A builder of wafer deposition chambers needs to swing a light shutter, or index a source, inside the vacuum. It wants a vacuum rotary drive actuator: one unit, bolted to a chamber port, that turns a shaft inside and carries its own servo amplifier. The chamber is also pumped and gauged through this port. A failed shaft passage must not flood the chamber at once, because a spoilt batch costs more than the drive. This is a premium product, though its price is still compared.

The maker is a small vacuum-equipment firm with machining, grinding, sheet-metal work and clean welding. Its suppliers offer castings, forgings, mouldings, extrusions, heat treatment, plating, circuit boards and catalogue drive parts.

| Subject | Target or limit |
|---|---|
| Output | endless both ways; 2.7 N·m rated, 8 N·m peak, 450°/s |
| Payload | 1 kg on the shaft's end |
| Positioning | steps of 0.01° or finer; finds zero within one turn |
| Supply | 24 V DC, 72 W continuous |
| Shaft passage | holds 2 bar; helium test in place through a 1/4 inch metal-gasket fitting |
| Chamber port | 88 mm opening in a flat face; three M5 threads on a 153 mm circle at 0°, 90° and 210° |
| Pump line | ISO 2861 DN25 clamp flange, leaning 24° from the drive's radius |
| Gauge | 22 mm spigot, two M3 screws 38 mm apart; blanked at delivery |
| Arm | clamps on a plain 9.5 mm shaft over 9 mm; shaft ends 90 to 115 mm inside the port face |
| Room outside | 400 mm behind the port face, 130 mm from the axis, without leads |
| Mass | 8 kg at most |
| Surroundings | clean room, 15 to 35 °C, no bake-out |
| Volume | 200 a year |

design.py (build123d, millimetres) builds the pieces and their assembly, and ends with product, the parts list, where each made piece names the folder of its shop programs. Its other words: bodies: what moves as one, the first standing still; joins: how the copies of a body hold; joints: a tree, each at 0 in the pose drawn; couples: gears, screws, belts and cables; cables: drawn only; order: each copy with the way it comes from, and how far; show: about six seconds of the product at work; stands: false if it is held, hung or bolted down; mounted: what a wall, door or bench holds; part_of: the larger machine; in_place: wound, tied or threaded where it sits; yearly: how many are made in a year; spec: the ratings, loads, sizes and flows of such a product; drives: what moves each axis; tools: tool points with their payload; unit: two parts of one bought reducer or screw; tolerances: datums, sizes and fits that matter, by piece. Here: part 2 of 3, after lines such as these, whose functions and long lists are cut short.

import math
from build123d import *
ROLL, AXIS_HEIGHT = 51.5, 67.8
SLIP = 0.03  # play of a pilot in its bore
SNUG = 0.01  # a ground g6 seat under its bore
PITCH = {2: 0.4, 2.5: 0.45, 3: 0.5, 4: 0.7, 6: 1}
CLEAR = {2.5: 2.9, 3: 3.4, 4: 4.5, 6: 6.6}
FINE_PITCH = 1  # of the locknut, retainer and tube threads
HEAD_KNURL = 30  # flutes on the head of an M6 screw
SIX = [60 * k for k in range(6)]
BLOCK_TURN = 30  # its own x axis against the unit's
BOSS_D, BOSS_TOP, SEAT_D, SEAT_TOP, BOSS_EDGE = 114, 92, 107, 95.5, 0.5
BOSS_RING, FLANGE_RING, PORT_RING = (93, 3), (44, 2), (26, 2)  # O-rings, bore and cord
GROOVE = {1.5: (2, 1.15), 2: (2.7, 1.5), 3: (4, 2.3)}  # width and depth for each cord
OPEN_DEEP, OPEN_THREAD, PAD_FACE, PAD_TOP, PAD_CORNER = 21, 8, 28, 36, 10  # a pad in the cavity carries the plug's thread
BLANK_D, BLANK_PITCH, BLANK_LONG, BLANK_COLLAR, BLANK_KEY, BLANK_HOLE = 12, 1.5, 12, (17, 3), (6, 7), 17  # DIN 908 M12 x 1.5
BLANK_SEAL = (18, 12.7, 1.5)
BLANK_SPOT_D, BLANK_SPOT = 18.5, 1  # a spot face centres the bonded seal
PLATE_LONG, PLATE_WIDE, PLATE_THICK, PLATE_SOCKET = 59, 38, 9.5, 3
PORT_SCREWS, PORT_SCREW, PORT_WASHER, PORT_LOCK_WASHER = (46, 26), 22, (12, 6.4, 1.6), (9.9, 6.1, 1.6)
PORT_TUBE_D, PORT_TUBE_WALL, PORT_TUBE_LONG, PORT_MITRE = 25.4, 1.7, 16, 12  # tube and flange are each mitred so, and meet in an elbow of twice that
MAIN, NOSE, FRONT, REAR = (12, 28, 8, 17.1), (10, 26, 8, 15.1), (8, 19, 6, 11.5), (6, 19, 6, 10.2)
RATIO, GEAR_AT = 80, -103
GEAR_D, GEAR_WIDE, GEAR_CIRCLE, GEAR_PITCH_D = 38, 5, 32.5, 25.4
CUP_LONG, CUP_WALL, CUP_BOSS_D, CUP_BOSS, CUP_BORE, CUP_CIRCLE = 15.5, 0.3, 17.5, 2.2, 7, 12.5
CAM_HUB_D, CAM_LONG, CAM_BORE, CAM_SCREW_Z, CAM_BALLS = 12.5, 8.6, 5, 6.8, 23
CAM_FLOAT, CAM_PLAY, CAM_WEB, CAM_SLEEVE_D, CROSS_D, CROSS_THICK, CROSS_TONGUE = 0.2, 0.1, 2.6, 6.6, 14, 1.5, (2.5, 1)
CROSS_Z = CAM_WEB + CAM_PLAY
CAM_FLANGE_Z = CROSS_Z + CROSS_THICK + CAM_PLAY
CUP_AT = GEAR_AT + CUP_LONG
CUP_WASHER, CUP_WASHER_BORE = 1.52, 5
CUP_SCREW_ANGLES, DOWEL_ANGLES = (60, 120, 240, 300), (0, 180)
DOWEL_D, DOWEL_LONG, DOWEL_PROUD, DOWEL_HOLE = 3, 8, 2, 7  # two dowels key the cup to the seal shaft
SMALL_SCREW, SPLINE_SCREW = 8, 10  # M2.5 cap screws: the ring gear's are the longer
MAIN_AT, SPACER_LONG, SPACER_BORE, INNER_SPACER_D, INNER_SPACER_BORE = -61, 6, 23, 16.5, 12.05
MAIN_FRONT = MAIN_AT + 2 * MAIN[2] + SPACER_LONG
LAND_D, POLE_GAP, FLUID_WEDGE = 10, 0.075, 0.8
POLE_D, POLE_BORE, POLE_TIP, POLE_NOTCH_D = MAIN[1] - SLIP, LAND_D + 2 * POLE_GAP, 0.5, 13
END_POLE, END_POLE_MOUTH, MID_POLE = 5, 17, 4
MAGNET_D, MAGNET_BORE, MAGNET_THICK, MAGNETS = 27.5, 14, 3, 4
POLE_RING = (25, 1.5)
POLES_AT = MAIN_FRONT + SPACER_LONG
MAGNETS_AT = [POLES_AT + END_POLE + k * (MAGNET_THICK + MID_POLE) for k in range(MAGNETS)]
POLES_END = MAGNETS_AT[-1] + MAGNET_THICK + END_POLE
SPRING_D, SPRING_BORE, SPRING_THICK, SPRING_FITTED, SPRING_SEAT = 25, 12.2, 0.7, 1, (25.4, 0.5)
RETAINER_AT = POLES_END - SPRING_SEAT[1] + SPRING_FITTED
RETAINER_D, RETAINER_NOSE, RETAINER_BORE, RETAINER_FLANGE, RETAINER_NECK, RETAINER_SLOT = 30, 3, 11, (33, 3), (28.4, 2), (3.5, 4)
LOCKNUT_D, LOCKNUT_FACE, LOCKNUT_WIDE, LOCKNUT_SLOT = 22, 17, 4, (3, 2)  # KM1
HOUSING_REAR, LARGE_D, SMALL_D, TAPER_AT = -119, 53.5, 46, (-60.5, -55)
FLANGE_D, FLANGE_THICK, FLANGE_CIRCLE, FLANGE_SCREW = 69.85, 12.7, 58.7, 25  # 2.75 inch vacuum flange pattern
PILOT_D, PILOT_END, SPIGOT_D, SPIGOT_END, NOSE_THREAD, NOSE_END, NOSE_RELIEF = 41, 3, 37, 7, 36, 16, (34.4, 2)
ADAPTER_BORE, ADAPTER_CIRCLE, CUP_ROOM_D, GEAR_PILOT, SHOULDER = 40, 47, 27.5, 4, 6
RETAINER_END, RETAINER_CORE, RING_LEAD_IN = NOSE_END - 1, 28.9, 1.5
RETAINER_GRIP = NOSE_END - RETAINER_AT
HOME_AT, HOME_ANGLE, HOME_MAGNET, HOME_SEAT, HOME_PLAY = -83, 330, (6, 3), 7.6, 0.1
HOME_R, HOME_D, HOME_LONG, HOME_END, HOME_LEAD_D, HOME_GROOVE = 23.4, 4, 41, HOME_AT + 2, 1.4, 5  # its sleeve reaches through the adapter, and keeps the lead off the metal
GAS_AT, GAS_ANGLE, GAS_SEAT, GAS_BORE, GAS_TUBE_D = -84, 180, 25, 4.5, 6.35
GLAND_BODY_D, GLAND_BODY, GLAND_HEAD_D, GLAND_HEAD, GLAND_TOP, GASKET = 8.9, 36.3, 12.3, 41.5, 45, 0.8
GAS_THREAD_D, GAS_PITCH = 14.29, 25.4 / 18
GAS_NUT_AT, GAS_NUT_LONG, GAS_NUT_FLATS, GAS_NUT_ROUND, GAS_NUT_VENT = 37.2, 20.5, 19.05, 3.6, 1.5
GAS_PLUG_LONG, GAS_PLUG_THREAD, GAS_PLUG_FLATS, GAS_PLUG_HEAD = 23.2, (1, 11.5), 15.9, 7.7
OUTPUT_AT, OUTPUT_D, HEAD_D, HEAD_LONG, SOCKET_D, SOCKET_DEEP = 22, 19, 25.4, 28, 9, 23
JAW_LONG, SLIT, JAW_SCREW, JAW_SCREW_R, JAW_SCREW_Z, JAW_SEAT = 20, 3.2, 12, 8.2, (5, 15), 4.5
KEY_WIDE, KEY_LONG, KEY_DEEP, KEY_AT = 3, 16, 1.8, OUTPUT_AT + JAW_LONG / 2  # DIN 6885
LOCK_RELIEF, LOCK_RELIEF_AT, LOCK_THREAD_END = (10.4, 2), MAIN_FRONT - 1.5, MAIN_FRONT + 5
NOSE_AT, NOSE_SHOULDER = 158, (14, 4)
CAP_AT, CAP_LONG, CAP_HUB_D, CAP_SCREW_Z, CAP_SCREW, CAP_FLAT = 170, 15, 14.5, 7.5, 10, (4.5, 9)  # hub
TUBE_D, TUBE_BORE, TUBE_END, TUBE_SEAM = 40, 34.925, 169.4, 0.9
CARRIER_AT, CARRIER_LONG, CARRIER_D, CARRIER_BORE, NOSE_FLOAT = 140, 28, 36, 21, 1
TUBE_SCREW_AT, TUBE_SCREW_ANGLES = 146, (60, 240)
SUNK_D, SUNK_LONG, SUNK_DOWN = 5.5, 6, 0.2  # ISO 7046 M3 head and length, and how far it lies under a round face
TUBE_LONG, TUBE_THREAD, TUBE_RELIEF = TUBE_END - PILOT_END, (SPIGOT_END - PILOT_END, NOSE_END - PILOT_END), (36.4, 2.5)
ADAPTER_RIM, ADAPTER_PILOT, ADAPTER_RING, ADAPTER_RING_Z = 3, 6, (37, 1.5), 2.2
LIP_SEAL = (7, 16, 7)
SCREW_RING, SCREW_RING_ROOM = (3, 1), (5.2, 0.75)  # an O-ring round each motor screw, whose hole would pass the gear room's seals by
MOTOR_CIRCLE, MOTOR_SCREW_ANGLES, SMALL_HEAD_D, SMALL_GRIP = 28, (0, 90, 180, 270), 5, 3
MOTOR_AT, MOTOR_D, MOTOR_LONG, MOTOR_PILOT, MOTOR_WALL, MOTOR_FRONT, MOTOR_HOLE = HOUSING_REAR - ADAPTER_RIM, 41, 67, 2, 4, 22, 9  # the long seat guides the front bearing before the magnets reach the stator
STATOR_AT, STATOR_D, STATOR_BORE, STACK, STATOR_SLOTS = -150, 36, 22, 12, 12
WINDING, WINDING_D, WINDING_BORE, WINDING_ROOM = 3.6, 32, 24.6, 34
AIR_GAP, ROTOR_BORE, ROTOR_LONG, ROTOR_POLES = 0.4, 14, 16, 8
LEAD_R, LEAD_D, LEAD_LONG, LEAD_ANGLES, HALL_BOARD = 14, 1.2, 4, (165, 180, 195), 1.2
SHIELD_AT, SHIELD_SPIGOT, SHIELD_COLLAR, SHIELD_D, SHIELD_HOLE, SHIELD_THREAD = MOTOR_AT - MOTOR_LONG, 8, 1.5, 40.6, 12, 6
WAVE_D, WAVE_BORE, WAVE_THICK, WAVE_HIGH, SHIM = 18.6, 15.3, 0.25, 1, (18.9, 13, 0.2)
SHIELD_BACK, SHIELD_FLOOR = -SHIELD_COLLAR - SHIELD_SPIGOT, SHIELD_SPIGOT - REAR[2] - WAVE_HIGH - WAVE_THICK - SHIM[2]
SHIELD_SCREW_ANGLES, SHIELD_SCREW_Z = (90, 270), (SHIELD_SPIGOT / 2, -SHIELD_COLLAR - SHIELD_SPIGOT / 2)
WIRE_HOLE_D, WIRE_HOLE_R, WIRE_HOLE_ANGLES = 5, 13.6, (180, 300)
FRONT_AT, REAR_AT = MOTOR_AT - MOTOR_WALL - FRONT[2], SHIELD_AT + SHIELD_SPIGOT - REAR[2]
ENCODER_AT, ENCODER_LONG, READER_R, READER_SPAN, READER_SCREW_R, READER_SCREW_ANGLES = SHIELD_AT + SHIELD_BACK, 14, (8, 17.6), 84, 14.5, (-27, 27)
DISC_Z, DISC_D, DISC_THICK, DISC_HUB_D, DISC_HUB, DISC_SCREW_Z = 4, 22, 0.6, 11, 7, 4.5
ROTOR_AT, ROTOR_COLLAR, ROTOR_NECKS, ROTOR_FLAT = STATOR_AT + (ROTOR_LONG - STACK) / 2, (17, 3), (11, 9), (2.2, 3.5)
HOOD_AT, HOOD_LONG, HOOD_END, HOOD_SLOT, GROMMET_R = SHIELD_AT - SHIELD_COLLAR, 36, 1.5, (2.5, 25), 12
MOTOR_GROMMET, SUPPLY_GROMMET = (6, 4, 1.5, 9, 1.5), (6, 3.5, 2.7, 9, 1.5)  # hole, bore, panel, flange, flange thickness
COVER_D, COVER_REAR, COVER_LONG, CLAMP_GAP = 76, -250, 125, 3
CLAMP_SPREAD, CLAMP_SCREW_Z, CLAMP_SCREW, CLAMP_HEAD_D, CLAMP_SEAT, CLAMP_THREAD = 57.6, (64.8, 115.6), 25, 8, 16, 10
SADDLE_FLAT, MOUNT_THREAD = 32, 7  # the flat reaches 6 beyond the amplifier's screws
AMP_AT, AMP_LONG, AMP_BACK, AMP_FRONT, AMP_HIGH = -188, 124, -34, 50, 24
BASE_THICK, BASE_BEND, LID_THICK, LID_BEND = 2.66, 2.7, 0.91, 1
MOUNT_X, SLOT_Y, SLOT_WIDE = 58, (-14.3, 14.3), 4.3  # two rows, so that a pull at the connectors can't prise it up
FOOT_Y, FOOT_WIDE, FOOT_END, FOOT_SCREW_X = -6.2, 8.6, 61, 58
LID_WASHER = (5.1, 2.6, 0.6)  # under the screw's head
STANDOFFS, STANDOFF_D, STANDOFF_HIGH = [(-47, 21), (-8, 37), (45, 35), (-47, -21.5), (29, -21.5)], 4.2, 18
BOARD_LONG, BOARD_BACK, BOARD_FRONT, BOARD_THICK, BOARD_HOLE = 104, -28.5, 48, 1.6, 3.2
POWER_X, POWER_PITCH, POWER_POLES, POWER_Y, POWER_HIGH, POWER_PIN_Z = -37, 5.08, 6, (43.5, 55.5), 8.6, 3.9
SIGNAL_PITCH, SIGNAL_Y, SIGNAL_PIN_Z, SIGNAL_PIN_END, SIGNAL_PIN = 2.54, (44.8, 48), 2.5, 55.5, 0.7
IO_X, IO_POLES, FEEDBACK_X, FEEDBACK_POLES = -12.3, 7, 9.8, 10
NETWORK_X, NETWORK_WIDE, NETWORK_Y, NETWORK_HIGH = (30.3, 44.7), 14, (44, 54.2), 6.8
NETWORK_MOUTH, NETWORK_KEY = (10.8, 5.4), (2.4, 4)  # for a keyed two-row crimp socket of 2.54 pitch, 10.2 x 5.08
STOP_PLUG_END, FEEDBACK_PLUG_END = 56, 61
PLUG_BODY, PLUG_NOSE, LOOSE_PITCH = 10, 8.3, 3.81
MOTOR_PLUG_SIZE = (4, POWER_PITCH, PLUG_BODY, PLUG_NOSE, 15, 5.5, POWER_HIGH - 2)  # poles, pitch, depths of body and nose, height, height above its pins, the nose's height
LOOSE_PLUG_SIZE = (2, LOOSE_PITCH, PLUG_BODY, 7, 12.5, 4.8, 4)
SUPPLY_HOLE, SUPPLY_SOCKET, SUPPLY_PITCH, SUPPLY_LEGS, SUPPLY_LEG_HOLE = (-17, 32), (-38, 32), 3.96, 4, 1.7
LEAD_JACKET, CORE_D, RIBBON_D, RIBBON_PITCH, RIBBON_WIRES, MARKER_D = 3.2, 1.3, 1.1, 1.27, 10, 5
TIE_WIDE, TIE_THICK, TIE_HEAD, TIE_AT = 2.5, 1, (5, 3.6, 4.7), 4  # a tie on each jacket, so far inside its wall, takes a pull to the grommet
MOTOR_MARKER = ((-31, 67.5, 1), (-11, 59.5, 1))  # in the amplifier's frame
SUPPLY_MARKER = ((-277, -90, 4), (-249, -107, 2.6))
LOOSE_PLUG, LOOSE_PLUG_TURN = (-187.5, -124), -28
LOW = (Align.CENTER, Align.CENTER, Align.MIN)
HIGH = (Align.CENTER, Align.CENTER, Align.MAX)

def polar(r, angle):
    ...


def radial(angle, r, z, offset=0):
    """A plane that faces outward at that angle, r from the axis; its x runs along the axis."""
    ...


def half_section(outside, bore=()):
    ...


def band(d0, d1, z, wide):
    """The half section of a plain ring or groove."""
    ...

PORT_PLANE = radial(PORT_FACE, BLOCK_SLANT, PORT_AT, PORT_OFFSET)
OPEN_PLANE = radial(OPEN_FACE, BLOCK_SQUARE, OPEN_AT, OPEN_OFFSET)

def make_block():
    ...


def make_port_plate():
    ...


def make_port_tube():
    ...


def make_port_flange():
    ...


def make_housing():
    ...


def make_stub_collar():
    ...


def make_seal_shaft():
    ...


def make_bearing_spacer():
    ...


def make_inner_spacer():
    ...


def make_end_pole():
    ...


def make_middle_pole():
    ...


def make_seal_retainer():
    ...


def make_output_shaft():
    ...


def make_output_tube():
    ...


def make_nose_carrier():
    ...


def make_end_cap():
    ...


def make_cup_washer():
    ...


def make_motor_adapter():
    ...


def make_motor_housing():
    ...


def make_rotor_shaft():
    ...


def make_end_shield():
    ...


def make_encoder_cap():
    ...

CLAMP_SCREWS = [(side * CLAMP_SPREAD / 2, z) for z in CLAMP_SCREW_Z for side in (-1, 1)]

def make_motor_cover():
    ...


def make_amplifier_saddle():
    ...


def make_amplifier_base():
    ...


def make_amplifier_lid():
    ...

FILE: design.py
def make_drive_board():
    # it hangs with its parts downward, so its x runs against the amplifier's
    with BuildPart() as board:
        with BuildSketch():
            with Locations((0, (BOARD_FRONT + BOARD_BACK) / 2)):
                Rectangle(BOARD_LONG, BOARD_FRONT - BOARD_BACK)
            with Locations(*[(-x, y) for x, y in STANDOFFS]):
                Circle(BOARD_HOLE / 2, mode=Mode.SUBTRACT)
            with Locations(*[(SUPPLY_LEGS - SUPPLY_SOCKET[0], SUPPLY_SOCKET[1] + side * SUPPLY_PITCH / 2) for side in (-1, 1)]):
                Circle(SUPPLY_LEG_HOLE / 2, mode=Mode.SUBTRACT)
        extrude(amount=BOARD_THICK)
    return board.part


# ======== Bought pieces

def make_ring(outside, bore, thick):
    with BuildPart() as ring:
        revolve(band(bore, outside, 0, thick), axis=Axis.Z)
    return ring.part


def make_fluid_ring():
    # the liquid fills the gap under a pole's tip and stands in a wedge on each side; it is drawn as a solid
    with BuildPart() as fluid:
        revolve(half_section([(LAND_D + 0.02, -FLUID_WEDGE), (POLE_BORE + FLUID_WEDGE, 0), (POLE_BORE, 0), (POLE_BORE, POLE_TIP), (POLE_BORE + FLUID_WEDGE / 2, POLE_TIP + FLUID_WEDGE / 4), (LAND_D + 0.02, POLE_TIP + FLUID_WEDGE)],
                             [(LAND_D, -FLUID_WEDGE), (LAND_D, POLE_TIP + FLUID_WEDGE)]), axis=Axis.Z)
    return fluid.part


def make_o_ring(ring):
    with BuildPart() as seal:
        Torus(sum(ring) / 2, ring[1] / 2)
    return seal.part


def ball_track(bearing, play=0):
    """Radius of the balls' circle, and of a ball."""
    return (bearing[0] + bearing[1]) / 4, (bearing[0] + bearing[1]) / 4 - bearing[3] / 2 + 0.5 + play


def make_inner_ring(bearing):
    with BuildPart() as ring:
        revolve(half_section([(bearing[3], 0), (bearing[3], bearing[2])], [(bearing[0], 0, 0.3), (bearing[0], bearing[2], 0.3)]), axis=Axis.Z)
        with Locations((0, 0, bearing[2] / 2)):
            Torus(*ball_track(bearing, 0.05), mode=Mode.SUBTRACT)
    return ring.part


def make_outer_ring(bearing):
    _, outside, wide, inner = bearing
    with BuildPart() as ring:
        revolve(half_section([(outside, 0, 0.3), (outside, wide, 0.3)], [(inner + 0.5, 0), (inner + 0.5, wide)]), axis=Axis.Z)
        for z in (0, wide - 0.2):  # the shields lie a little below the faces
            revolve(band(inner, 0.84 * outside, z, 0.2), axis=Axis.Z, mode=Mode.SUBTRACT)
        with Locations((0, 0, wide / 2)):
            Torus(*ball_track(bearing))
    return ring.part


def make_cap_screw(d, long, knurl=0):
    head, key = {2.5: (4.5, 2), 3: (5.5, 2.5), 4: (7, 3), 6: (10, 5)}[d]  # ISO 4762
    with BuildPart() as screw:
        revolve(half_section([(d, -long, 0.1 * d), (d, 0), (head, 0), (head, d, 0.09 * d)]), axis=Axis.Z)
        with BuildSketch(Plane.XY.offset(d)):
            RegularPolygon(key / 2, 6, major_radius=False)
        extrude(amount=-0.55 * d, mode=Mode.SUBTRACT)
        if knurl:
            with BuildSketch(Plane.XY.offset(0.15 * d)):
                with PolarLocations(head / 2, knurl):
                    Rectangle(0.3, 0.3, rotation=45)
            extrude(amount=d, mode=Mode.SUBTRACT)
    return screw.part


def make_set_screw(d, long):
    with BuildPart() as screw:
        revolve(half_section([(d, -long, 0.12 * d), (d, 0)]), axis=Axis.Z)
        with BuildSketch():
            RegularPolygon(d / 4, 6, major_radius=False)
        extrude(amount=-0.58 * d, mode=Mode.SUBTRACT)
    return screw.part


def cross_recess(z, across):
    with BuildSketch(Plane.XY.offset(z)) as cross:
        Rectangle(across, across / 4)
        Rectangle(across / 4, across)
    return cross.sketch


def make_sunk_screw():
    with BuildPart() as screw:
        revolve(half_section([(3, -SUNK_LONG, 0.3), (3, (3 - SUNK_D) / 2), (SUNK_D, 0)]), axis=Axis.Z)
        extrude(cross_recess(0, 3), amount=-0.9, mode=Mode.SUBTRACT)
    return screw.part


def make_pan_screw(d, long):
    head, high = {2.5: (5, 2.1), 3: (5.6, 2.4)}[d]  # ISO 7045
    with BuildPart() as screw:
        revolve(half_section([(d, -long, 0.12 * d), (d, 0), (head, 0), (head, high)]), axis=Axis.Z)
        fillet(screw.edges().sort_by(Axis.Z)[-1], 0.55 * high)
        extrude(cross_recess(high, d), amount=-0.55 * high, mode=Mode.SUBTRACT)
    return screw.part


def make_lock_washer(outside, bore, thick):
    with BuildPart() as washer:
        revolve(band(bore, outside, 0, thick), axis=Axis.Z)
        with Locations(Location((outside / 2, 0, thick / 2), (30, 0, 0))):
            Box(outside / 2, 0.3, 4 * thick, mode=Mode.SUBTRACT)
    return washer.part


def make_blanking_plug():
    (collar, high), core, neck = BLANK_COLLAR, BLANK_D - 1.6 * BLANK_PITCH, -1.5 * BLANK_PITCH
    with BuildPart() as plug:
        revolve(half_section([(BLANK_D, -BLANK_LONG, 1), (BLANK_D, neck), (core, neck), (core, 0), (collar, 0), (collar, high, 0.5)]), axis=Axis.Z)
        with BuildSketch(Plane.XY.offset(high)):
            RegularPolygon(BLANK_KEY[0] / 2, 6, major_radius=False)
        extrude(amount=-BLANK_KEY[1], mode=Mode.SUBTRACT)
    return plug.part


def make_key():
    with BuildPart() as key:
        with BuildSketch():
            SlotOverall(KEY_LONG, KEY_WIDE)
        extrude(amount=KEY_WIDE)
    return key.part


def make_disc_spring():
    with BuildPart() as spring:  # as fitted
        with BuildSketch(Plane.XZ):
            Polygon((SPRING_D / 2, 0), (SPRING_D / 2, SPRING_THICK), (SPRING_BORE / 2, SPRING_FITTED), (SPRING_BORE / 2, SPRING_FITTED - SPRING_THICK), align=None)
        revolve(axis=Axis.Z)
    return spring.part


def make_rod(d, long):
    with BuildPart() as rod:
        revolve(half_section([(d, 0, 0.2), (d, long, 0.2)]), axis=Axis.Z)
    return rod.part


def make_dowel():
    with BuildPart() as pin:
        revolve(half_section([(DOWEL_D, 0, 0.2), (DOWEL_D, DOWEL_LONG, 0.3)]), axis=Axis.Z)
    return pin.part


def make_locknut():
    with BuildPart() as nut:
        revolve(half_section([(LOCKNUT_FACE, 0), (LOCKNUT_D, 1.4), (LOCKNUT_D, LOCKNUT_WIDE, 0.3)], [(MAIN[0], 0), (MAIN[0], LOCKNUT_WIDE)]), axis=Axis.Z)
        with PolarLocations(LOCKNUT_D / 2, 4):
            Box(2 * LOCKNUT_SLOT[1], LOCKNUT_SLOT[0], LOCKNUT_WIDE, align=LOW, mode=Mode.SUBTRACT)
    return nut.part


def make_wave_washer():
    wave = (WAVE_HIGH - WAVE_THICK) / 2
    with BuildPart() as washer:
        rims = [Edge.make_spline([(*polar(d / 2, a), wave + wave * math.cos(math.radians(3 * a))) for a in range(0, 360, 10)], periodic=True) for d in (WAVE_BORE, WAVE_D)]
        extrude(Face.make_surface_from_curves(*rims), amount=WAVE_THICK, dir=(0, 0, 1))
    return washer.part


def make_lip_seal():
    shaft, outside, wide = LIP_SEAL
    case = [(0.93, 0), (1, 0.1), (1, 0.9), (0.93, 1), (0.76, 1), (0.72, 0.95), (0.72, 0.28)]
    lip = [(0.3, 0.28), (0.25, 0.42), (0.3, 0.56), (0.3, 0.76), (0.36, 0.8), (0.36, 0.88), (0.3, 0.95), (0.23, 0.95), (0, 0.72), (0.205, 0.28), (0.22, 0)]
    with BuildPart() as seal:
        with BuildSketch(Plane.XZ):
            Polygon(*[((shaft + a * (outside - shaft)) / 2, b * wide) for a, b in case], *[(shaft / 2 + a * wide, b * wide) for a, b in lip], align=None)
            with Locations((shaft / 2 + 0.34 * wide, 0.66 * wide)):
                Circle(0.07 * wide)  # garter spring
        revolve(axis=Axis.Z)
    return seal.part


def make_grommet(hole, bore, panel, flange, thick):
    with BuildPart() as grommet:
        revolve(half_section([(flange, -panel - thick, 0.5), (flange, -panel), (hole, -panel), (hole, 0), (flange, 0), (flange, thick, 0.5)], [(bore, -panel - thick, 0.3), (bore, thick, 0.3)]), axis=Axis.Z)
    return grommet.part


def make_circular_spline():
    with BuildPart() as ring:  # its 162 fine teeth are drawn as a smooth face
        revolve(half_section([(GEAR_D, 0, 0.4), (GEAR_D, GEAR_WIDE, 0.4)], [(GEAR_PITCH_D + 0.05, 0), (GEAR_PITCH_D + 0.05, GEAR_WIDE)]), axis=Axis.Z)
        with PolarLocations(GEAR_CIRCLE / 2, 6):
            Hole(CLEAR[2.5] / 2)
    return ring.part


def make_flexspline():
    # its 160 fine teeth are drawn as a smooth face
    teeth, low, t = GEAR_PITCH_D - 0.15, -CUP_LONG, CUP_WALL
    outside = [(CUP_BOSS_D, low), (CUP_BOSS_D, low + t / 2), (teeth - t, low + t / 2, 4 * t), (teeth - t, -t), (teeth, 0), (teeth, GEAR_WIDE)]
    inside = [(CUP_BORE, low, 0.3), (CUP_BORE, low + CUP_BOSS), (CUP_BOSS_D, low + CUP_BOSS), (CUP_BOSS_D, low + 1.5 * t), (teeth - 3 * t, low + 1.5 * t, 3.4 * t), (teeth - 3 * t, GEAR_WIDE)]
    with BuildPart() as cup:
        revolve(half_section(outside, inside), axis=Axis.Z)
        with Locations(*[polar(CUP_CIRCLE / 2, angle) for angle in CUP_SCREW_ANGLES]):
            Hole(CLEAR[2.5] / 2)
        with Locations(*[polar(CUP_CIRCLE / 2, angle) for angle in DOWEL_ANGLES]):
            Hole((DOWEL_D + SLIP) / 2)
    return cup.part


def make_wave_generator():
    ball, track = 0.07 * GEAR_PITCH_D, 0.82 * GEAR_PITCH_D  # the thin bearing's balls and their circle; its ellipse is drawn round
    outside, bore, room, back = 0.95 * GEAR_PITCH_D, CAM_SLEEVE_D + 2 * CAM_FLOAT, CROSS_D + 4 * CAM_FLOAT, GEAR_WIDE - 0.3
    with BuildPart() as cam:
        revolve(half_section([(outside, CAM_PLAY), (outside, back)], [(bore, CAM_PLAY), (bore, CAM_WEB), (room, CAM_WEB), (room, back)]), axis=Axis.Z)
        revolve(band(track - 0.8 * ball, track + 0.8 * ball, GEAR_WIDE / 2, GEAR_WIDE), axis=Axis.Z, mode=Mode.SUBTRACT)
        with Locations((0, 0, GEAR_WIDE / 2)):
            with PolarLocations(track / 2, CAM_BALLS):
                Sphere(ball / 2)
        with Locations((0, 0, CAM_WEB)):
            Box(CROSS_TONGUE[0] + SNUG, room, CROSS_TONGUE[1], align=HIGH, mode=Mode.SUBTRACT)
    return cam.part


def make_oldham_disc():
    wide, high = CROSS_TONGUE
    with BuildPart() as disc:
        with Locations((0, 0, CROSS_Z)):
            Cylinder(CROSS_D / 2, CROSS_THICK, align=LOW)
            Box(wide, CROSS_D, high, align=HIGH)
        with Locations((0, 0, CROSS_Z + CROSS_THICK)):
            Box(CROSS_D, wide, high, align=LOW)
        revolve(band(CAM_SLEEVE_D + 4 * CAM_FLOAT, CROSS_D, 0, CAM_LONG), axis=Axis.Z, mode=Mode.INTERSECT)
    return disc.part


def make_oldham_hub():
    with BuildPart() as hub:
        revolve(band(CAM_BORE, CAM_HUB_D, CAM_FLANGE_Z, CAM_LONG - CAM_FLANGE_Z), axis=Axis.Z)
        with Locations((0, 0, CAM_FLANGE_Z)):
            Box(2 * CAM_HUB_D, CROSS_TONGUE[0] + SNUG, CROSS_TONGUE[1], align=LOW, mode=Mode.SUBTRACT)
        Cylinder(CAM_SLEEVE_D / 2, CAM_LONG, align=LOW)
        with Locations((0, 0, CAM_LONG)):
            CounterSinkHole(CAM_BORE / 2, CAM_BORE / 2 + 0.2, counter_sink_angle=90)
        with Locations(radial(270, 0, CAM_SCREW_Z)):
            Cylinder(2 / 2, CAM_HUB_D, align=LOW, mode=Mode.SUBTRACT)
    return hub.part


def make_stator():
    with BuildPart() as stack:
        revolve(half_section([(STATOR_D, 0, 0.3), (STATOR_D, STACK, 0.3)], [(STATOR_BORE, 0), (STATOR_BORE, STACK)]), axis=Axis.Z)
        with PolarLocations(STATOR_BORE / 2, STATOR_SLOTS):
            Box(2.4, 1.2, STACK, align=LOW, mode=Mode.SUBTRACT)  # slot mouths
    return stack.part


def make_windings():
    with BuildPart() as coils:
        revolve(half_section([(WINDING_D, -WINDING, 1), (WINDING_D, 0)], [(WINDING_BORE, -WINDING, 1), (WINDING_BORE, 0)]), axis=Axis.Z)
        with Locations((0, 0, -WINDING)):
            with PolarLocations((WINDING_D + WINDING_BORE) / 4, STATOR_SLOTS, 15):
                Box(WINDING_D - WINDING_BORE, 0.8, 1.5 * WINDING, mode=Mode.SUBTRACT)  # between the coils
    return coils.part


def make_sensor_board():
    with BuildPart() as board:
        revolve(band(STATOR_BORE + 1, WINDING_D, 0, HALL_BOARD), axis=Axis.Z)
        with Locations(*[polar(LEAD_R, angle) for angle in LEAD_ANGLES]):
            Cylinder(LEAD_D / 2, LEAD_LONG, align=LOW)  # phase leads
        with PolarLocations(STATOR_BORE / 2 + 0.75, 3, -30, 90):
            Box(0.8, 2.8, WINDING - 0.2, align=HIGH)  # Hall sensors, beside the magnets' ends
    return board.part


def make_rotor():
    outside = STATOR_BORE - 2 * AIR_GAP
    with BuildPart() as rotor:
        revolve(half_section([(outside, 0), (outside, ROTOR_LONG)], [(ROTOR_BORE, 0, 0.3), (ROTOR_BORE, ROTOR_LONG, 0.3)]), axis=Axis.Z)
        with PolarLocations(outside / 2, ROTOR_POLES):
            Box(4, 0.5, ROTOR_LONG, align=LOW, mode=Mode.SUBTRACT)  # between the magnets
    return rotor.part


def make_encoder_reader():
    with BuildPart() as reader:
        with BuildSketch(Plane.XZ.rotated((0, 0, -READER_SPAN / 2))):
            with Locations((READER_R[0], 0)):
                Rectangle(READER_R[1] - READER_R[0], ENCODER_LONG, align=(Align.MIN, Align.MIN))
        revolve(axis=Axis.Z, revolution_arc=READER_SPAN)
        revolve(band(0, DISC_D + 1, DISC_Z - 0.5, DISC_THICK + 1), axis=Axis.Z, mode=Mode.SUBTRACT)  # the disc runs in this slot
        with Locations(*[(*polar(READER_SCREW_R, angle), ENCODER_LONG) for angle in READER_SCREW_ANGLES]):
            CounterBoreHole(CLEAR[2.5] / 2, SMALL_HEAD_D / 2, ENCODER_LONG - SMALL_GRIP)
    return reader.part


def make_encoder_disc():
    with BuildPart() as disc:
        revolve(half_section([(DISC_D, 0), (DISC_D, DISC_THICK), (DISC_HUB_D, DISC_THICK), (DISC_HUB_D, DISC_HUB, 0.3)], [(CAM_BORE, 0, 0.2), (CAM_BORE, DISC_HUB, 0.2)]), axis=Axis.Z)
        with Locations(radial(270, 0, DISC_SCREW_Z)):
            Cylinder(2 / 2, DISC_HUB_D, align=LOW, mode=Mode.SUBTRACT)
    return disc.part


def make_gas_gland():
    body, head, top = GLAND_BODY - GAS_SEAT, GLAND_HEAD - GAS_SEAT, GLAND_TOP - GAS_SEAT
    with BuildPart() as gland:
        revolve(half_section([(GAS_TUBE_D, 0), (GAS_TUBE_D, body), (GLAND_BODY_D, body, 0.5), (GLAND_BODY_D, head), (GLAND_HEAD_D, head), (GLAND_HEAD_D, top, 0.4)], [(GAS_BORE, 0), (GAS_BORE, top)]), axis=Axis.Z)
    return gland.part


def make_gas_nut():
    shoulder, corners = GLAND_HEAD - GAS_NUT_AT, GAS_NUT_FLATS * 1.14
    outside = [(GAS_NUT_FLATS - 0.2, 0, 0.5), (GAS_NUT_FLATS - 0.2, GAS_NUT_ROUND), (corners, GAS_NUT_ROUND + 0.6), (corners, GAS_NUT_LONG - 0.7), (GAS_NUT_FLATS - 0.4, GAS_NUT_LONG)]
    inside = [(GLAND_BODY_D + 0.2, 0), (GLAND_BODY_D + 0.2, shoulder), (GAS_THREAD_D, shoulder), (GAS_THREAD_D, GAS_NUT_LONG)]
    with BuildPart() as nut:
        with BuildSketch():
            RegularPolygon(GAS_NUT_FLATS / 2, 6, major_radius=False)
        extrude(amount=GAS_NUT_LONG)
        revolve(half_section(outside, inside), axis=Axis.Z, mode=Mode.INTERSECT)
        with Locations(radial(30, 0, GLAND_TOP - GAS_NUT_AT)):
            Hole(GAS_NUT_VENT / 2)  # leak test holes
    return nut.part


def make_gas_plug():
    head, corners, (start, end) = GAS_PLUG_LONG - GAS_PLUG_HEAD, GAS_PLUG_FLATS * 1.14, GAS_PLUG_THREAD
    outside = [(GLAND_HEAD_D, 0, 0.4), (GLAND_HEAD_D, start), (GAS_THREAD_D, start, 0.6), (GAS_THREAD_D, end, 0.6), (GLAND_HEAD_D, end), (GLAND_HEAD_D, head),
               (GAS_PLUG_FLATS - 0.4, head), (corners, head + 0.6), (corners, GAS_PLUG_LONG - 0.6), (GAS_PLUG_FLATS - 0.4, GAS_PLUG_LONG)]
    with BuildPart() as plug:
        with BuildSketch():
            RegularPolygon(GAS_PLUG_FLATS / 2, 6, major_radius=False)
        extrude(amount=GAS_PLUG_LONG)
        revolve(half_section(outside), axis=Axis.Z, mode=Mode.INTERSECT)
    return plug.part


# Sockets and plugs have their origin on the board's face, which is above them; y is the amplifier's.
FORWARD = (Align.CENTER, Align.MIN, Align.MAX)
ALONG_Y = (-90, 0, 0)


def make_power_header():
    wide, (back, front) = POWER_POLES * POWER_PITCH, POWER_Y
    with BuildPart() as header:
        with Locations((0, back, 0)):
            Box(wide, front - back, POWER_HIGH, align=FORWARD)
        with Locations((0, front - PLUG_NOSE, -0.9)):
            Box(wide - 1.4, PLUG_NOSE, POWER_HIGH - 1.8, align=FORWARD, mode=Mode.SUBTRACT)
        with Locations((0, front - PLUG_NOSE, -POWER_PIN_Z)):
            with GridLocations(POWER_PITCH, 0, POWER_POLES, 1):
                Cylinder(0.5, PLUG_NOSE - 1, rotation=ALONG_Y, align=LOW)
    return header.part


def make_terminal_plug(poles, pitch, body, nose, high, over, nose_high):
    """Origin on the pins' line where nose and body meet; the wires enter at +y, the screws face -z."""
    wide = poles * pitch
    with BuildPart() as plug:
        with Locations((0, -nose, 0.44 * nose_high)):
            Box(wide - 1.6, nose + 0.7, nose_high, align=FORWARD)
        with Locations((0, 0.7, over)):
            Box(wide, body - 0.7, high, align=FORWARD)
        chamfer(plug.edges().filter_by(Axis.X).group_by(Axis.Z)[0].sort_by(Axis.Y)[-1], 1.6)
        with GridLocations(pitch, 0, poles, 1):
            with Locations((0, -nose, 0)):
                Cylinder(0.5, nose - 0.5, rotation=ALONG_Y, align=LOW, mode=Mode.SUBTRACT)  # contacts
            with Locations((0, body, 0)):
                Box(0.6 * pitch, 6, 0.7 * pitch, mode=Mode.SUBTRACT)  # wire cages
            with Locations((0, body - 1.6, over)):
                Box(2, 0.7, 2, mode=Mode.SUBTRACT)  # test slots
            with Locations((0, body / 2 - 0.3, over - high)):
                Cylinder(0.37 * pitch, 2, mode=Mode.SUBTRACT)  # screw heads and their slots
                Box(0.66 * pitch, 0.6, 3.6, rotation=(0, 0, 40), mode=Mode.SUBTRACT)
    return plug.part


def make_signal_header(poles):
    wide, (back, front) = poles * SIGNAL_PITCH, SIGNAL_Y
    with BuildPart() as header:
        with Locations((0, back, 0)):
            Box(wide, front - back, 5.6, align=FORWARD)
        with Locations((0, front, -4.8)):
            Box(wide, 6, 0.8, align=FORWARD)  # the wall that keys the plug
        with Locations((0, front, -SIGNAL_PIN_Z)):
            with GridLocations(SIGNAL_PITCH, 0, poles, 1):
                Cylinder(SIGNAL_PIN / 2, SIGNAL_PIN_END - front, rotation=ALONG_Y, align=LOW)
    return header.part


def make_signal_plug(poles, end):
    front = SIGNAL_Y[1]
    with BuildPart() as plug:
        with Locations((0, front, 0)):
            Box(poles * SIGNAL_PITCH, end - front, 4.7, align=FORWARD)
        with GridLocations(SIGNAL_PITCH, 0, poles, 1):
            with Locations((0, front, -SIGNAL_PIN_Z)):
                Cylinder(SIGNAL_PIN / 2, SIGNAL_PIN_END - front + 0.1, rotation=ALONG_Y, align=LOW, mode=Mode.SUBTRACT)
            with Locations((0, front + 2, 0)):
                Box(1, 3.5, 0.9, align=FORWARD, mode=Mode.SUBTRACT)  # windows of the contacts' latches
    return plug.part


def make_network_socket():
    back, front = NETWORK_Y
    with BuildPart() as socket:
        with Locations((0, back, 0)):
            Box(NETWORK_WIDE, front - back, NETWORK_HIGH, align=FORWARD)
        with Locations((0, back + 3, (NETWORK_MOUTH[1] - NETWORK_HIGH) / 2)):
            Box(NETWORK_MOUTH[0], front - back, NETWORK_MOUTH[1], align=FORWARD, mode=Mode.SUBTRACT)
        with Locations((0, front - NETWORK_KEY[1], -NETWORK_HIGH / 2)):  # the slot that keys the plug
            Box(*NETWORK_KEY, NETWORK_HIGH, align=FORWARD, mode=Mode.SUBTRACT)
        with Locations(Plane.ZX.offset(back + 3) * Pos(-NETWORK_HIGH / 2, 0)):
            with GridLocations(SIGNAL_PITCH, SIGNAL_PITCH, 2, 4):
                Cylinder(SIGNAL_PIN / 2, 6, align=LOW)
    return socket.part


def make_supply_socket():
    with BuildPart() as socket:
        Box(6, 2 * SUPPLY_PITCH, 7.5, align=(Align.MAX, Align.CENTER, Align.MAX))
        with Locations((0, 0, -6.7)):
            Box(7, 2 * SUPPLY_PITCH, 0.8, align=(Align.MIN, Align.CENTER, Align.MAX))  # the wall that keys the plug
        with Locations((0, -SUPPLY_PITCH / 2, -3.5), (0, SUPPLY_PITCH / 2, -3.5)):
            Cylinder(0.6, 8, rotation=(0, 90, 0), align=LOW)
    return socket.part


def make_supply_connector():
    with BuildPart() as plug:
        with Locations((0, 0, -0.3)):
            Box(11, 2 * SUPPLY_PITCH, 6.3, align=(Align.MIN, Align.CENTER, Align.MAX))
        with Locations((0, -SUPPLY_PITCH / 2, -3.5), (0, SUPPLY_PITCH / 2, -3.5)):
            Cylinder(0.6, 8.2, rotation=(0, 90, 0), align=LOW, mode=Mode.SUBTRACT)
    return plug.part


def make_cable_tie():
    r, corner = LEAD_JACKET / 2, (Align.MIN, Align.MIN)
    with BuildPart() as tie:
        with Locations((r + TIE_THICK / 2, r + TIE_HEAD[1] / 2, 0)):
            Box(*TIE_HEAD)
            Box(2 * TIE_THICK, TIE_HEAD[1], TIE_WIDE + 0.6, mode=Mode.SUBTRACT)  # the ratchet's slot
            Box(TIE_THICK, TIE_HEAD[1], TIE_WIDE)  # the tail, cut flush
        with BuildSketch():
            Circle(r + TIE_THICK)
            Rectangle(r + TIE_THICK, r + TIE_THICK, align=corner)
            Circle(r, mode=Mode.SUBTRACT)
            Rectangle(r, r, align=corner, mode=Mode.SUBTRACT)
        extrude(amount=TIE_WIDE / 2, both=True)
    return tie.part


def make_marker(ends):
    return make_ring(MARKER_D, LEAD_JACKET + 0.1, math.dist(*ends))


# ======== Places

POSE = Pos(0, 0, AXIS_HEIGHT) * Rot(ROLL, 0, 0)

UNIT = POSE * Plane.YZ.location  # z along the axis
AMP = POSE * Pos(AMP_AT, 0, SADDLE_FLAT)
BLOCK = UNIT * Rot(0, 0, BLOCK_TURN)
PORT = BLOCK * PORT_PLANE.location
OPEN_FLOOR = BLOCK * OPEN_PLANE.location * Pos(0, 0, -OPEN_DEEP - BLANK_SPOT)
PORT_BEND = PORT * Location((0, 0, PLATE_THICK - PLATE_SOCKET + PORT_TUBE_LONG), (2 * PORT_MITRE, 0, 0))
HUNG = AMP * Pos(0, 0, STANDOFF_HIGH)  # the board's face with the parts
MOTOR_PLUG = HUNG * Pos(POWER_X + POWER_PITCH, POWER_Y[1], -POWER_PIN_Z)
STOP_PLUG = HUNG * Pos(IO_X + (IO_POLES - 2) * SIGNAL_PITCH / 2, 0, 0)
SUPPLY_PLUG = Pos(*LOOSE_PLUG, LOOSE_PITCH) * Rot(0, 0, LOOSE_PLUG_TURN + 90) * Rot(0, -90, 0)
FLIP = Rot(180, 0, 0)


def on_axis(z, turn=0):
    return UNIT * Pos(0, 0, z) * Rot(0, 0, turn)


def facing_back(z, r=0, angle=0):
    return UNIT * Pos(*polar(r, angle), z) * FLIP


def outward(angle, r, z, offset=0):
    return UNIT * radial(angle, r, z, offset).location


def along(ends):
    return Plane(ends[0], z_dir=Vector(ends[1]) - Vector(ends[0])).location


if __name__ == "__main__":
    small_screw, flange_screw, sunk_screw, set_screw = make_cap_screw(2.5, SMALL_SCREW), make_cap_screw(6, FLANGE_SCREW, HEAD_KNURL), make_sunk_screw(), make_set_screw(2, 3)
    clamp_screw, mount_screw, lid_screw, board_screw = make_cap_screw(4, CLAMP_SCREW), make_cap_screw(3, 8), make_pan_screw(2.5, 4), make_pan_screw(3, 6)
    port_washer, lock_washer, mount_washer, standoff = make_ring(*PORT_WASHER), make_lock_washer(*PORT_LOCK_WASHER), make_ring(7, 3.2, 0.5), make_ring(STANDOFF_D, 3, STANDOFF_HIGH)
    main_inner, main_outer, spacer, end_pole, middle_pole = make_inner_ring(MAIN), make_outer_ring(MAIN), make_bearing_spacer(), make_end_pole(), make_middle_pole()
    magnet, fluid, windings, network = make_ring(MAGNET_D, MAGNET_BORE, MAGNET_THICK), make_fluid_ring(), make_windings(), make_network_socket()
    port_screw, spline_screw, dowel, screw_ring = make_cap_screw(6, PORT_SCREW, HEAD_KNURL), make_cap_screw(2.5, SPLINE_SCREW), make_dowel(), make_o_ring(SCREW_RING)
    wave_washer, lid_washer, tie, pole_ring, jaw_screw = make_wave_washer(), make_lock_washer(*LID_WASHER), make_cable_tie(), make_o_ring(POLE_RING), make_cap_screw(4, JAW_SCREW)
    port_screws = [PORT * spot * Pos(0, 0, PLATE_THICK) for spot in GridLocations(*PORT_SCREWS, 2, 2).local_locations]
    mains = (MAIN_AT, MAIN_FRONT - MAIN[2])
    pole_middles = (POLES_AT + END_POLE / 2, *[z + MAGNET_THICK + MID_POLE / 2 for z in MAGNETS_AT[:-1]], POLES_END - END_POLE / 2)
    assembly = Compound(children=[
        BLOCK * make_block(),  # Block-1
        on_axis(SEAT_TOP - GROOVE[3][1] + BOSS_RING[1] / 2) * make_o_ring(BOSS_RING),  # Boss O-ring-1
        on_axis(GROOVE[2][1] / 2) * make_o_ring(FLANGE_RING),  # Flange O-ring-1
        OPEN_FLOOR * make_ring(*BLANK_SEAL),  # Blanking seal-1
        OPEN_FLOOR * Pos(0, 0, BLANK_SEAL[2]) * make_blanking_plug(),  # Blanking plug-1
        PORT * Pos(0, 0, -GROOVE[2][1] / 2) * make_o_ring(PORT_RING),  # Port O-ring-1
        PORT * make_port_plate(),  # Port plate-1
        PORT * Pos(0, 0, PLATE_THICK - PLATE_SOCKET) * make_port_tube(),  # Port tube-1
        PORT_BEND * make_port_flange(),  # Port flange-1
        *[place * port_washer for place in port_screws],  # Port washer
        *[place * Pos(0, 0, PORT_WASHER[2]) * lock_washer for place in port_screws],  # Port lock washer
        *[place * Pos(0, 0, PORT_WASHER[2] + PORT_LOCK_WASHER[2]) * port_screw for place in port_screws],  # Port screw
        UNIT * make_housing(),  # Housing-1
        *[facing_back(-FLANGE_THICK, FLANGE_CIRCLE / 2, angle) * flange_screw for angle in SIX],  # Flange screw
        outward(GAS_ANGLE, GAS_SEAT, GAS_AT) * make_stub_collar(),  # Stub collar-1
        outward(GAS_ANGLE, GAS_SEAT, GAS_AT) * make_gas_gland(),  # Gas gland-1
        outward(GAS_ANGLE, GAS_NUT_AT, GAS_AT) * make_gas_nut(),  # Gas nut-1
        outward(GAS_ANGLE, GLAND_TOP, GAS_AT) * make_ring(GLAND_HEAD_D, GAS_BORE + 1, GASKET),  # Gas gasket-1
        outward(GAS_ANGLE, GLAND_TOP + GASKET, GAS_AT) * make_gas_plug(),  # Gas plug-1
        UNIT * make_seal_shaft(),  # Seal shaft-1
        *[on_axis(z) * main_inner for z in mains],  # Main bearing inner ring
        *[on_axis(z) * main_outer for z in mains],  # Main bearing outer ring
        *[on_axis(z + MAIN[2]) * spacer for z in mains],  # Bearing spacer
        on_axis(MAIN_AT + MAIN[2]) * make_inner_spacer(),  # Inner spacer-1
        on_axis(MAIN_FRONT) * make_locknut(),  # Bearing locknut-1
        *[place * end_pole for place in (facing_back(MAGNETS_AT[0]), on_axis(POLES_END - END_POLE))],  # End pole
        *[(facing_back(z + MAGNET_THICK) if k % 2 else on_axis(z)) * magnet for k, z in enumerate(MAGNETS_AT)],  # Seal magnet
        *[on_axis(z + MAGNET_THICK) * middle_pole for z in MAGNETS_AT[:-1]],  # Middle pole
        *[place * fluid for z in MAGNETS_AT for place in (facing_back(z), on_axis(z + MAGNET_THICK))],  # Fluid ring
        *[on_axis(z) * pole_ring for z in pole_middles],  # Pole O-ring
        on_axis(RETAINER_AT - SPRING_FITTED) * make_disc_spring(),  # Disc spring-1
        on_axis(RETAINER_AT) * make_seal_retainer(),  # Seal retainer-1
        on_axis(OUTPUT_AT) * make_output_shaft(),  # Output shaft-1
        outward(0, SOCKET_D / 2 - KEY_DEEP, KEY_AT) * make_key(),  # Shaft key-1
        *[outward(90, JAW_SEAT, OUTPUT_AT + z, -JAW_SCREW_R) * jaw_screw for z in JAW_SCREW_Z],  # Jaw screw
        outward(HOME_ANGLE, HOME_SEAT, HOME_AT) * make_rod(*HOME_MAGNET),  # Home magnet-1
        facing_back(HOME_END, HOME_R, HOME_ANGLE) * make_rod(HOME_D, HOME_LONG),  # Home switch-1
        on_axis(PILOT_END) * make_output_tube(),  # Output tube-1
        on_axis(CARRIER_AT, TUBE_SCREW_ANGLES[0] - 90) * make_nose_carrier(),  # Nose carrier-1
        *[outward(angle, TUBE_D / 2 - SUNK_DOWN, TUBE_SCREW_AT) * Rot(0, 0, 20) * sunk_screw for angle in TUBE_SCREW_ANGLES],  # Tube screw
        on_axis(NOSE_AT) * make_inner_ring(NOSE),  # Nose bearing inner ring-1
        on_axis(NOSE_AT) * make_outer_ring(NOSE),  # Nose bearing outer ring-1
        on_axis(CAP_AT) * make_end_cap(),  # End cap-1
        outward(0, CAP_FLAT[0] + CAP_SCREW, CAP_AT + CAP_SCREW_Z) * make_set_screw(4, CAP_SCREW),  # Cap set screw-1
        facing_back(GEAR_AT) * make_circular_spline(),  # Circular spline-1
        facing_back(GEAR_AT) * make_flexspline(),  # Flexspline-1
        facing_back(GEAR_AT) * make_wave_generator(),  # Wave generator-1
        facing_back(GEAR_AT) * make_oldham_disc(),  # Oldham disc-1
        facing_back(GEAR_AT) * make_oldham_hub(),  # Oldham hub-1
        facing_back(CUP_AT - CUP_BOSS) * make_cup_washer(),  # Cup washer-1
        *[facing_back(CUP_AT - CUP_BOSS - CUP_WASHER, CUP_CIRCLE / 2, angle) * small_screw for angle in CUP_SCREW_ANGLES],  # Cup screw
        *[UNIT * Pos(*polar(CUP_CIRCLE / 2, angle), CUP_AT - DOWEL_PROUD) * dowel for angle in DOWEL_ANGLES],  # Cup dowel
        *[facing_back(GEAR_AT - GEAR_WIDE, GEAR_CIRCLE / 2, angle) * spline_screw for angle in SIX],  # Spline screw
        outward(90, ROTOR_FLAT[0] + 3, GEAR_AT - CAM_SCREW_Z) * set_screw,  # Hub set screw-1
        on_axis(GEAR_AT) * make_ring(8, 2.7, 0.8),  # Cam washer-1
        on_axis(GEAR_AT + 0.8) * small_screw,  # Cam screw-1
        on_axis(HOUSING_REAR) * make_motor_adapter(),  # Motor adapter-1
        on_axis(HOUSING_REAR + ADAPTER_RING_Z + GROOVE[1.5][0] / 2) * make_o_ring(ADAPTER_RING),  # Adapter O-ring-1
        facing_back(MOTOR_AT + MOTOR_PILOT + LIP_SEAL[2]) * make_lip_seal(),  # Lip seal-1
        *[facing_back(MOTOR_AT, ADAPTER_CIRCLE / 2, angle) * small_screw for angle in SIX],  # Adapter screw
        *[UNIT * Pos(*polar(MOTOR_CIRCLE / 2, angle), MOTOR_AT + SMALL_GRIP) * small_screw for angle in MOTOR_SCREW_ANGLES],  # Motor screw
        *[UNIT * Pos(*polar(MOTOR_CIRCLE / 2, angle), MOTOR_AT - SCREW_RING_ROOM[1] / 2) * screw_ring for angle in MOTOR_SCREW_ANGLES],  # Screw O-ring
        on_axis(MOTOR_AT) * make_motor_housing(),  # Motor housing-1
        facing_back(STATOR_AT) * make_stator(),  # Motor stator-1
        *[place * windings for place in (facing_back(STATOR_AT), on_axis(STATOR_AT - STACK))],  # Motor windings
        facing_back(STATOR_AT - STACK - WINDING) * make_sensor_board(),  # Hall sensor board-1
        facing_back(ROTOR_AT) * make_rotor(),  # Motor rotor-1
        on_axis(ROTOR_AT) * make_rotor_shaft(),  # Rotor shaft-1
        on_axis(FRONT_AT) * make_inner_ring(FRONT),  # Front bearing inner ring-1
        on_axis(FRONT_AT) * make_outer_ring(FRONT),  # Front bearing outer ring-1
        on_axis(REAR_AT) * make_inner_ring(REAR),  # Rear bearing inner ring-1
        on_axis(REAR_AT) * make_outer_ring(REAR),  # Rear bearing outer ring-1
        *[on_axis(REAR_AT - WAVE_HIGH - under) * wave_washer for under in (WAVE_THICK, 0)],  # Wave washer
        on_axis(SHIELD_AT + SHIELD_FLOOR) * make_ring(*SHIM),  # Shim washer-1
        on_axis(SHIELD_AT) * make_end_shield(),  # End shield-1
        *[outward(angle, SHIELD_D / 2 - SUNK_DOWN, SHIELD_AT + z) * sunk_screw for z in SHIELD_SCREW_Z for angle in SHIELD_SCREW_ANGLES],  # Shield screw
        facing_back(ENCODER_AT) * make_encoder_reader(),  # Encoder reader-1
        facing_back(ENCODER_AT - DISC_Z) * make_encoder_disc(),  # Encoder disc-1
        outward(90, ROTOR_FLAT[0] + 3, ENCODER_AT - DISC_Z - DISC_SCREW_Z) * set_screw,  # Hub set screw-2
        *[facing_back(ENCODER_AT - SMALL_GRIP, READER_SCREW_R, angle) * small_screw for angle in READER_SCREW_ANGLES],  # Reader screw
        on_axis(HOOD_AT) * make_encoder_cap(),  # Encoder cap-1
        facing_back(HOOD_AT - HOOD_LONG, GROMMET_R, 180) * make_grommet(*MOTOR_GROMMET),  # Motor grommet-1
        on_axis(COVER_REAR) * make_motor_cover(),  # Motor cover-1
        on_axis(COVER_REAR) * make_amplifier_saddle(),  # Amplifier saddle-1
        *[outward(270, CLAMP_SEAT, COVER_REAR + z, x) * clamp_screw for x, z in CLAMP_SCREWS],  # Clamp screw
        AMP * make_amplifier_base(),  # Amplifier base-1
        *[AMP * Pos(side * MOUNT_X, y, BASE_THICK) * mount_washer for y in SLOT_Y for side in (-1, 1)],  # Mount washer
        *[AMP * Pos(side * MOUNT_X, y, BASE_THICK + 0.5) * mount_screw for y in SLOT_Y for side in (-1, 1)],  # Mount screw
        *[AMP * Pos(*spot) * standoff for spot in STANDOFFS],  # Standoff
        AMP * Pos(*SUPPLY_HOLE) * FLIP * make_grommet(*SUPPLY_GROMMET),  # Supply grommet-1
        HUNG * Pos(0, 0, BOARD_THICK) * Rot(0, 180, 0) * make_drive_board(),  # Drive board-1
        *[HUNG * Pos(*spot, BOARD_THICK) * board_screw for spot in STANDOFFS],  # Board screw
        HUNG * Pos(POWER_X, 0, 0) * make_power_header(),  # Power header-1
        HUNG * Pos(IO_X, 0, 0) * make_signal_header(IO_POLES),  # Control header-1
        HUNG * Pos(FEEDBACK_X, 0, 0) * make_signal_header(FEEDBACK_POLES),  # Feedback header-1
        *[HUNG * Pos(x, 0, 0) * network for x in NETWORK_X],  # Network socket
        HUNG * Pos(*SUPPLY_SOCKET) * make_supply_socket(),  # Supply socket-1
        HUNG * Pos(*SUPPLY_SOCKET) * make_supply_connector(),  # Supply connector-1
        AMP * make_amplifier_lid(),  # Amplifier lid-1
        *[AMP * Pos(side * FOOT_SCREW_X, FOOT_Y, BASE_THICK + LID_THICK) * lid_washer for side in (-1, 1)],  # Lid lock washer
        *[AMP * Pos(side * FOOT_SCREW_X, FOOT_Y, BASE_THICK + LID_THICK + LID_WASHER[2]) * lid_screw for side in (-1, 1)],  # Lid screw
        MOTOR_PLUG * make_terminal_plug(*MOTOR_PLUG_SIZE),  # Motor plug-1
        STOP_PLUG * make_signal_plug(2, STOP_PLUG_END),  # Stop plug-1
        HUNG * Pos(FEEDBACK_X, 0, 0) * make_signal_plug(FEEDBACK_POLES, FEEDBACK_PLUG_END),  # Feedback plug-1
        AMP * along(MOTOR_MARKER) * make_marker(MOTOR_MARKER),  # Motor lead marker-1
        along(SUPPLY_MARKER) * make_marker(SUPPLY_MARKER),  # Supply lead marker-1
        *[place * tie for place in (UNIT * Pos(-GROMMET_R, 0, HOOD_AT - HOOD_LONG + HOOD_END + TIE_AT), AMP * Pos(*SUPPLY_HOLE, BASE_THICK + TIE_AT))],  # Cable tie
        SUPPLY_PLUG * make_terminal_plug(*LOOSE_PLUG_SIZE),  # Supply plug-1
    ])


# ======== Product

def point(frame, *xyz):
    return [round(v, 2) for v in (frame * Pos(*xyz)).position]


def way(frame, *xyz):
    return [round(v, 5) for v in ((frame * Pos(*xyz)).position - frame.position).normalized()]


def through(frame, *stops):
    """Points of a cable, each with its direction, on the standing body."""
    return [["frame", point(frame, *spot), way(frame, *heading)] for spot, heading in stops]


def cable(d, colour, stops):
    return {"d": d, "finish": colour + " plastic", "through": stops}


def copies(name, count, first=1):
    return [f"{name}-{k}" for k in range(first, first + count)]


def put(names, source=None, travel=0):
    names = [names] if isinstance(names, str) else names
    return {"put": names, "from": source, "travel": travel} if source else {"put": names}


def swung(name, source, travel, side):
    """What is brought in from the side, and then along its hole or socket."""
    return {"put": [name], "path": [[round(travel * v, 2) for v in source], [round(40 * v, 2) for v in side]]}


def rings(name, number=1):
    return [f"{name} bearing inner ring-{number}", f"{name} bearing outer ring-{number}"]


def made(name, material, finish, **more):
    return {name: {"folder": name.lower().replace(" ", "_"), "material": material, "finish": finish, **more}}


def bought(name, what, material, finish, grams, **more):
    return {name: {"bought": what, "material": material, "finish": finish, "grams": grams, **more}}


def standard(what, *names, finish="stainless steel"):
    return {name: {"bought": what, "finish": finish} for name in names}


def thread(male, d, pitch, start, end):
    start, end = ([0, 0, v] if isinstance(v, (int, float)) else list(v) for v in (start, end))
    return {"male": male, "d": d, "pitch": pitch, "from": start, "to": end}


def out(angle):
    return way(UNIT, *polar(1, angle), 0)


AHEAD, BEHIND, ABOVE, BELOW, EDGE, PORT_OUT = [1, 0, 0], [-1, 0, 0], out(90), out(270), out(0), way(PORT, 0, 0, 1)
OPEN_OUT = way(OPEN_FLOOR, 0, 0, 1)
FLOOR = Location()
SUPPLY_CORES = ((-1, "#b3222c"), (1, "#2b2f9e"))  # plus and minus
SOCKETS = ["Power header-1", "Control header-1", "Feedback header-1", *copies("Network socket", 2), "Supply socket-1"]
CAM_PARTS = ["Wave generator-1", "Oldham disc-1", "Oldham hub-1"]
POLES = ["End pole-1", *copies("Middle pole", MAGNETS - 1), "End pole-2"]
STEEL, ALUMINIUM, MATT = "stainless steel", "aluminium", "#b9bcbe anodised aluminium"
GEAR_SET = "strain wave reducer, cup component set 10 with Oldham hub, 80 to 1, 2.7 N m"
MAIN_SET = "angular contact ball bearing 7001 C, 12 x 28 x 8, sealed, ground for pairing with light preload"
MOTOR_SET = "frameless brushless motor 36 x 12, bore 14, 24 V, 3 A, 0.1 N m, 6000 rpm, Hall sensors and thermal switch"
ENCODER_SET = "optical kit encoder, 1000 lines, A, B and Z, 5 V, bore 5"
SUNK = dict(what="countersunk cross-recess screw M3 x 6 to ISO 7046, A2", material="stainless steel 304", finish=STEEL, grams=0.4, threads=[thread(True, 3, PITCH[3], (3 - SUNK_D) / 2, -SUNK_LONG)])


def ribbon(k):
    """One core of the feedback ribbon: out through the clamp's gap, forward under the base, and back to its contact."""
    side = (k - (RIBBON_WIRES - 1) / 2) * RIBBON_PITCH
    x, y, turn = ENCODER_AT - ENCODER_LONG / 2 - AMP_AT, 44.5 - side, 10.5
    contact = FEEDBACK_X - (k - (FEEDBACK_POLES - 1) / 2) * SIGNAL_PITCH
    return cable(RIBBON_D, "grey" if k < RIBBON_WIRES - 1 else "#6b4a45", through(
        AMP, ((x + side, READER_R[1], -SADDLE_FLAT), (0, 1, 0)), ((x + side, 34, -SADDLE_FLAT), (0, 1, 0)), ((x + turn, y, -SADDLE_FLAT), (1, 0, 0)), ((x + turn + 6, y, -SADDLE_FLAT), (1, 0, 0)),
        ((40, y, -18), (1, 0, 0.25)), ((48, y, -10), (0, 0, 1)), ((40, y, -3), (-1, 0, 0)), ((contact + 9, y + 2.5 + k * 0.9, -3), (-1, 0.5, 0)),
        ((contact, FEEDBACK_PLUG_END - 3.5, 6), (0, 0, 1)), ((contact, FEEDBACK_PLUG_END - 3.5, STANDOFF_HIGH - 4.7), (0, 0, 1))))


HALL_AT = STATOR_AT - STACK - WINDING - HALL_BOARD
JACKET_AT, SUPPLY_JACKET_AT = HOOD_AT - HOOD_LONG + HOOD_END + TIE_AT + TIE_WIDE, BASE_THICK + TIE_AT + TIE_WIDE  # where the jackets end
HOME_ENTRY = HOOD_AT - HOOD_SLOT[1] + HOME_LEAD_D  # where the home switch's lead passes the cap's slot
MOTOR_HEADING = [b - a for a, b in zip(*MOTOR_MARKER)]
SUPPLY_HEADING = [b - a for a, b in zip(*SUPPLY_MARKER)]
BREAK_OUT, SUPPLY_SPLIT = ((-45, 66, 1.5), (1, 0.35, 0)), ((-215, -117.5, 3.5), (1, -0.2, 0.05))


def phase_inside(k):
    across = (1 - k) * 1.3
    return cable(LEAD_D, ("red", "white", "black")[k], through(
        UNIT, ((*polar(LEAD_R, LEAD_ANGLES[k]), HALL_AT + HALL_BOARD - LEAD_LONG), (0, 0, -1)), ((-WIRE_HOLE_R, across, SHIELD_AT + SHIELD_SPIGOT + 1), (0, 0, -1)),
        ((-WIRE_HOLE_R, across, ENCODER_AT - DISC_Z - 2), (0, 0, -1)), ((-GROMMET_R, across / 2, JACKET_AT), (0, 0, -1))))


def switch_inside(side):
    """One lead of the thermal switch, from the stator to the motor lead's jacket."""
    beside = (-WIRE_HOLE_R - 1.5, side * 0.65)
    return cable(0.6, "yellow", through(UNIT, ((*beside, HALL_AT), (0, 0, -1)), ((*beside, ENCODER_AT - DISC_Z - 2), (0, 0, -1)), ((-GROMMET_R - 1, side * 0.4, JACKET_AT), (0, 0, -1))))


def phase_outside(k):
    x = (k - 0.5) * POWER_PITCH
    return cable(LEAD_D, "black", through(AMP, BREAK_OUT) + through(MOTOR_PLUG, ((x - 2, PLUG_BODY + 3, -6), (0.45, 0, 1)), ((x, PLUG_BODY - 0.5, 0), (0, -1, 0)), ((x, PLUG_BODY - 3, 0), (0, -1, 0))))


def seal_stage(k):
    """A pole slides down the bore in its O-ring. A magnet follows, with its mark forward and backward by turns.
    Fluid is dosed into the magnet's bore, and gathers in a ring under each of its two tips as the next pole seats."""
    pole = [{"group": f"pole {k + 1}", "steps": [put(POLES[k]), put(f"Pole O-ring-{k + 1}", AHEAD, 5)]}, put(f"@pole {k + 1}", AHEAD, 80)]
    return [put(f"Seal magnet-{k}", AHEAD, 75), *pole, {"put": copies("Fluid ring", 2, 2 * k - 1), "in_place": "poured"}] if k else pole


product = {
    "name": "Vacuum rotary drive actuator",
    "yearly": 200,
    "part_of": "wafer deposition chamber",
    "stands": False,
    "mounted": ["Block-1"],
    "pieces": {
        **made("Block", "aluminium 6061-T6", ALUMINIUM),
        **made("Port plate", "stainless steel 304", STEEL),
        **made("Port tube", "stainless steel 304", STEEL),
        **made("Port flange", "stainless steel 304", STEEL),
        **made("Housing", "stainless steel 304", STEEL, threads=[thread(True, NOSE_THREAD, FINE_PITCH, NOSE_END, SPIGOT_END + NOSE_RELIEF[1]), thread(False, RETAINER_D, FINE_PITCH, RETAINER_END, RETAINER_AT + RETAINER_NOSE)]),
        **made("Stub collar", "stainless steel 304", STEEL),
        **made("Seal shaft", "stainless steel 420", STEEL, threads=[thread(True, MAIN[0], FINE_PITCH, LOCK_THREAD_END, LOCK_RELIEF_AT + LOCK_RELIEF[1])]),
        **made("Bearing spacer", "stainless steel 303", STEEL),
        **made("Inner spacer", "stainless steel 303", STEEL),
        **made("End pole", "stainless steel 430", STEEL),
        **made("Middle pole", "stainless steel 430", STEEL),
        **made("Seal retainer", "stainless steel 303", STEEL, threads=[thread(True, RETAINER_D, FINE_PITCH, RETAINER_NOSE, RETAINER_GRIP - RETAINER_NECK[1])]),
        **made("Output shaft", "stainless steel 304", STEEL),
        **made("Output tube", "stainless steel 304", STEEL, threads=[thread(False, NOSE_THREAD, FINE_PITCH, TUBE_THREAD[0] + 0.5, TUBE_THREAD[1] + 1)]),
        **made("Nose carrier", "stainless steel 303", STEEL),
        **made("End cap", "stainless steel 304", STEEL),
        **made("Cup washer", "stainless steel 304", STEEL),
        **made("Motor adapter", "stainless steel 304", STEEL),
        **made("Motor housing", "aluminium 6061-T6", "black anodised aluminium"),
        **made("Rotor shaft", "stainless steel 420", STEEL),
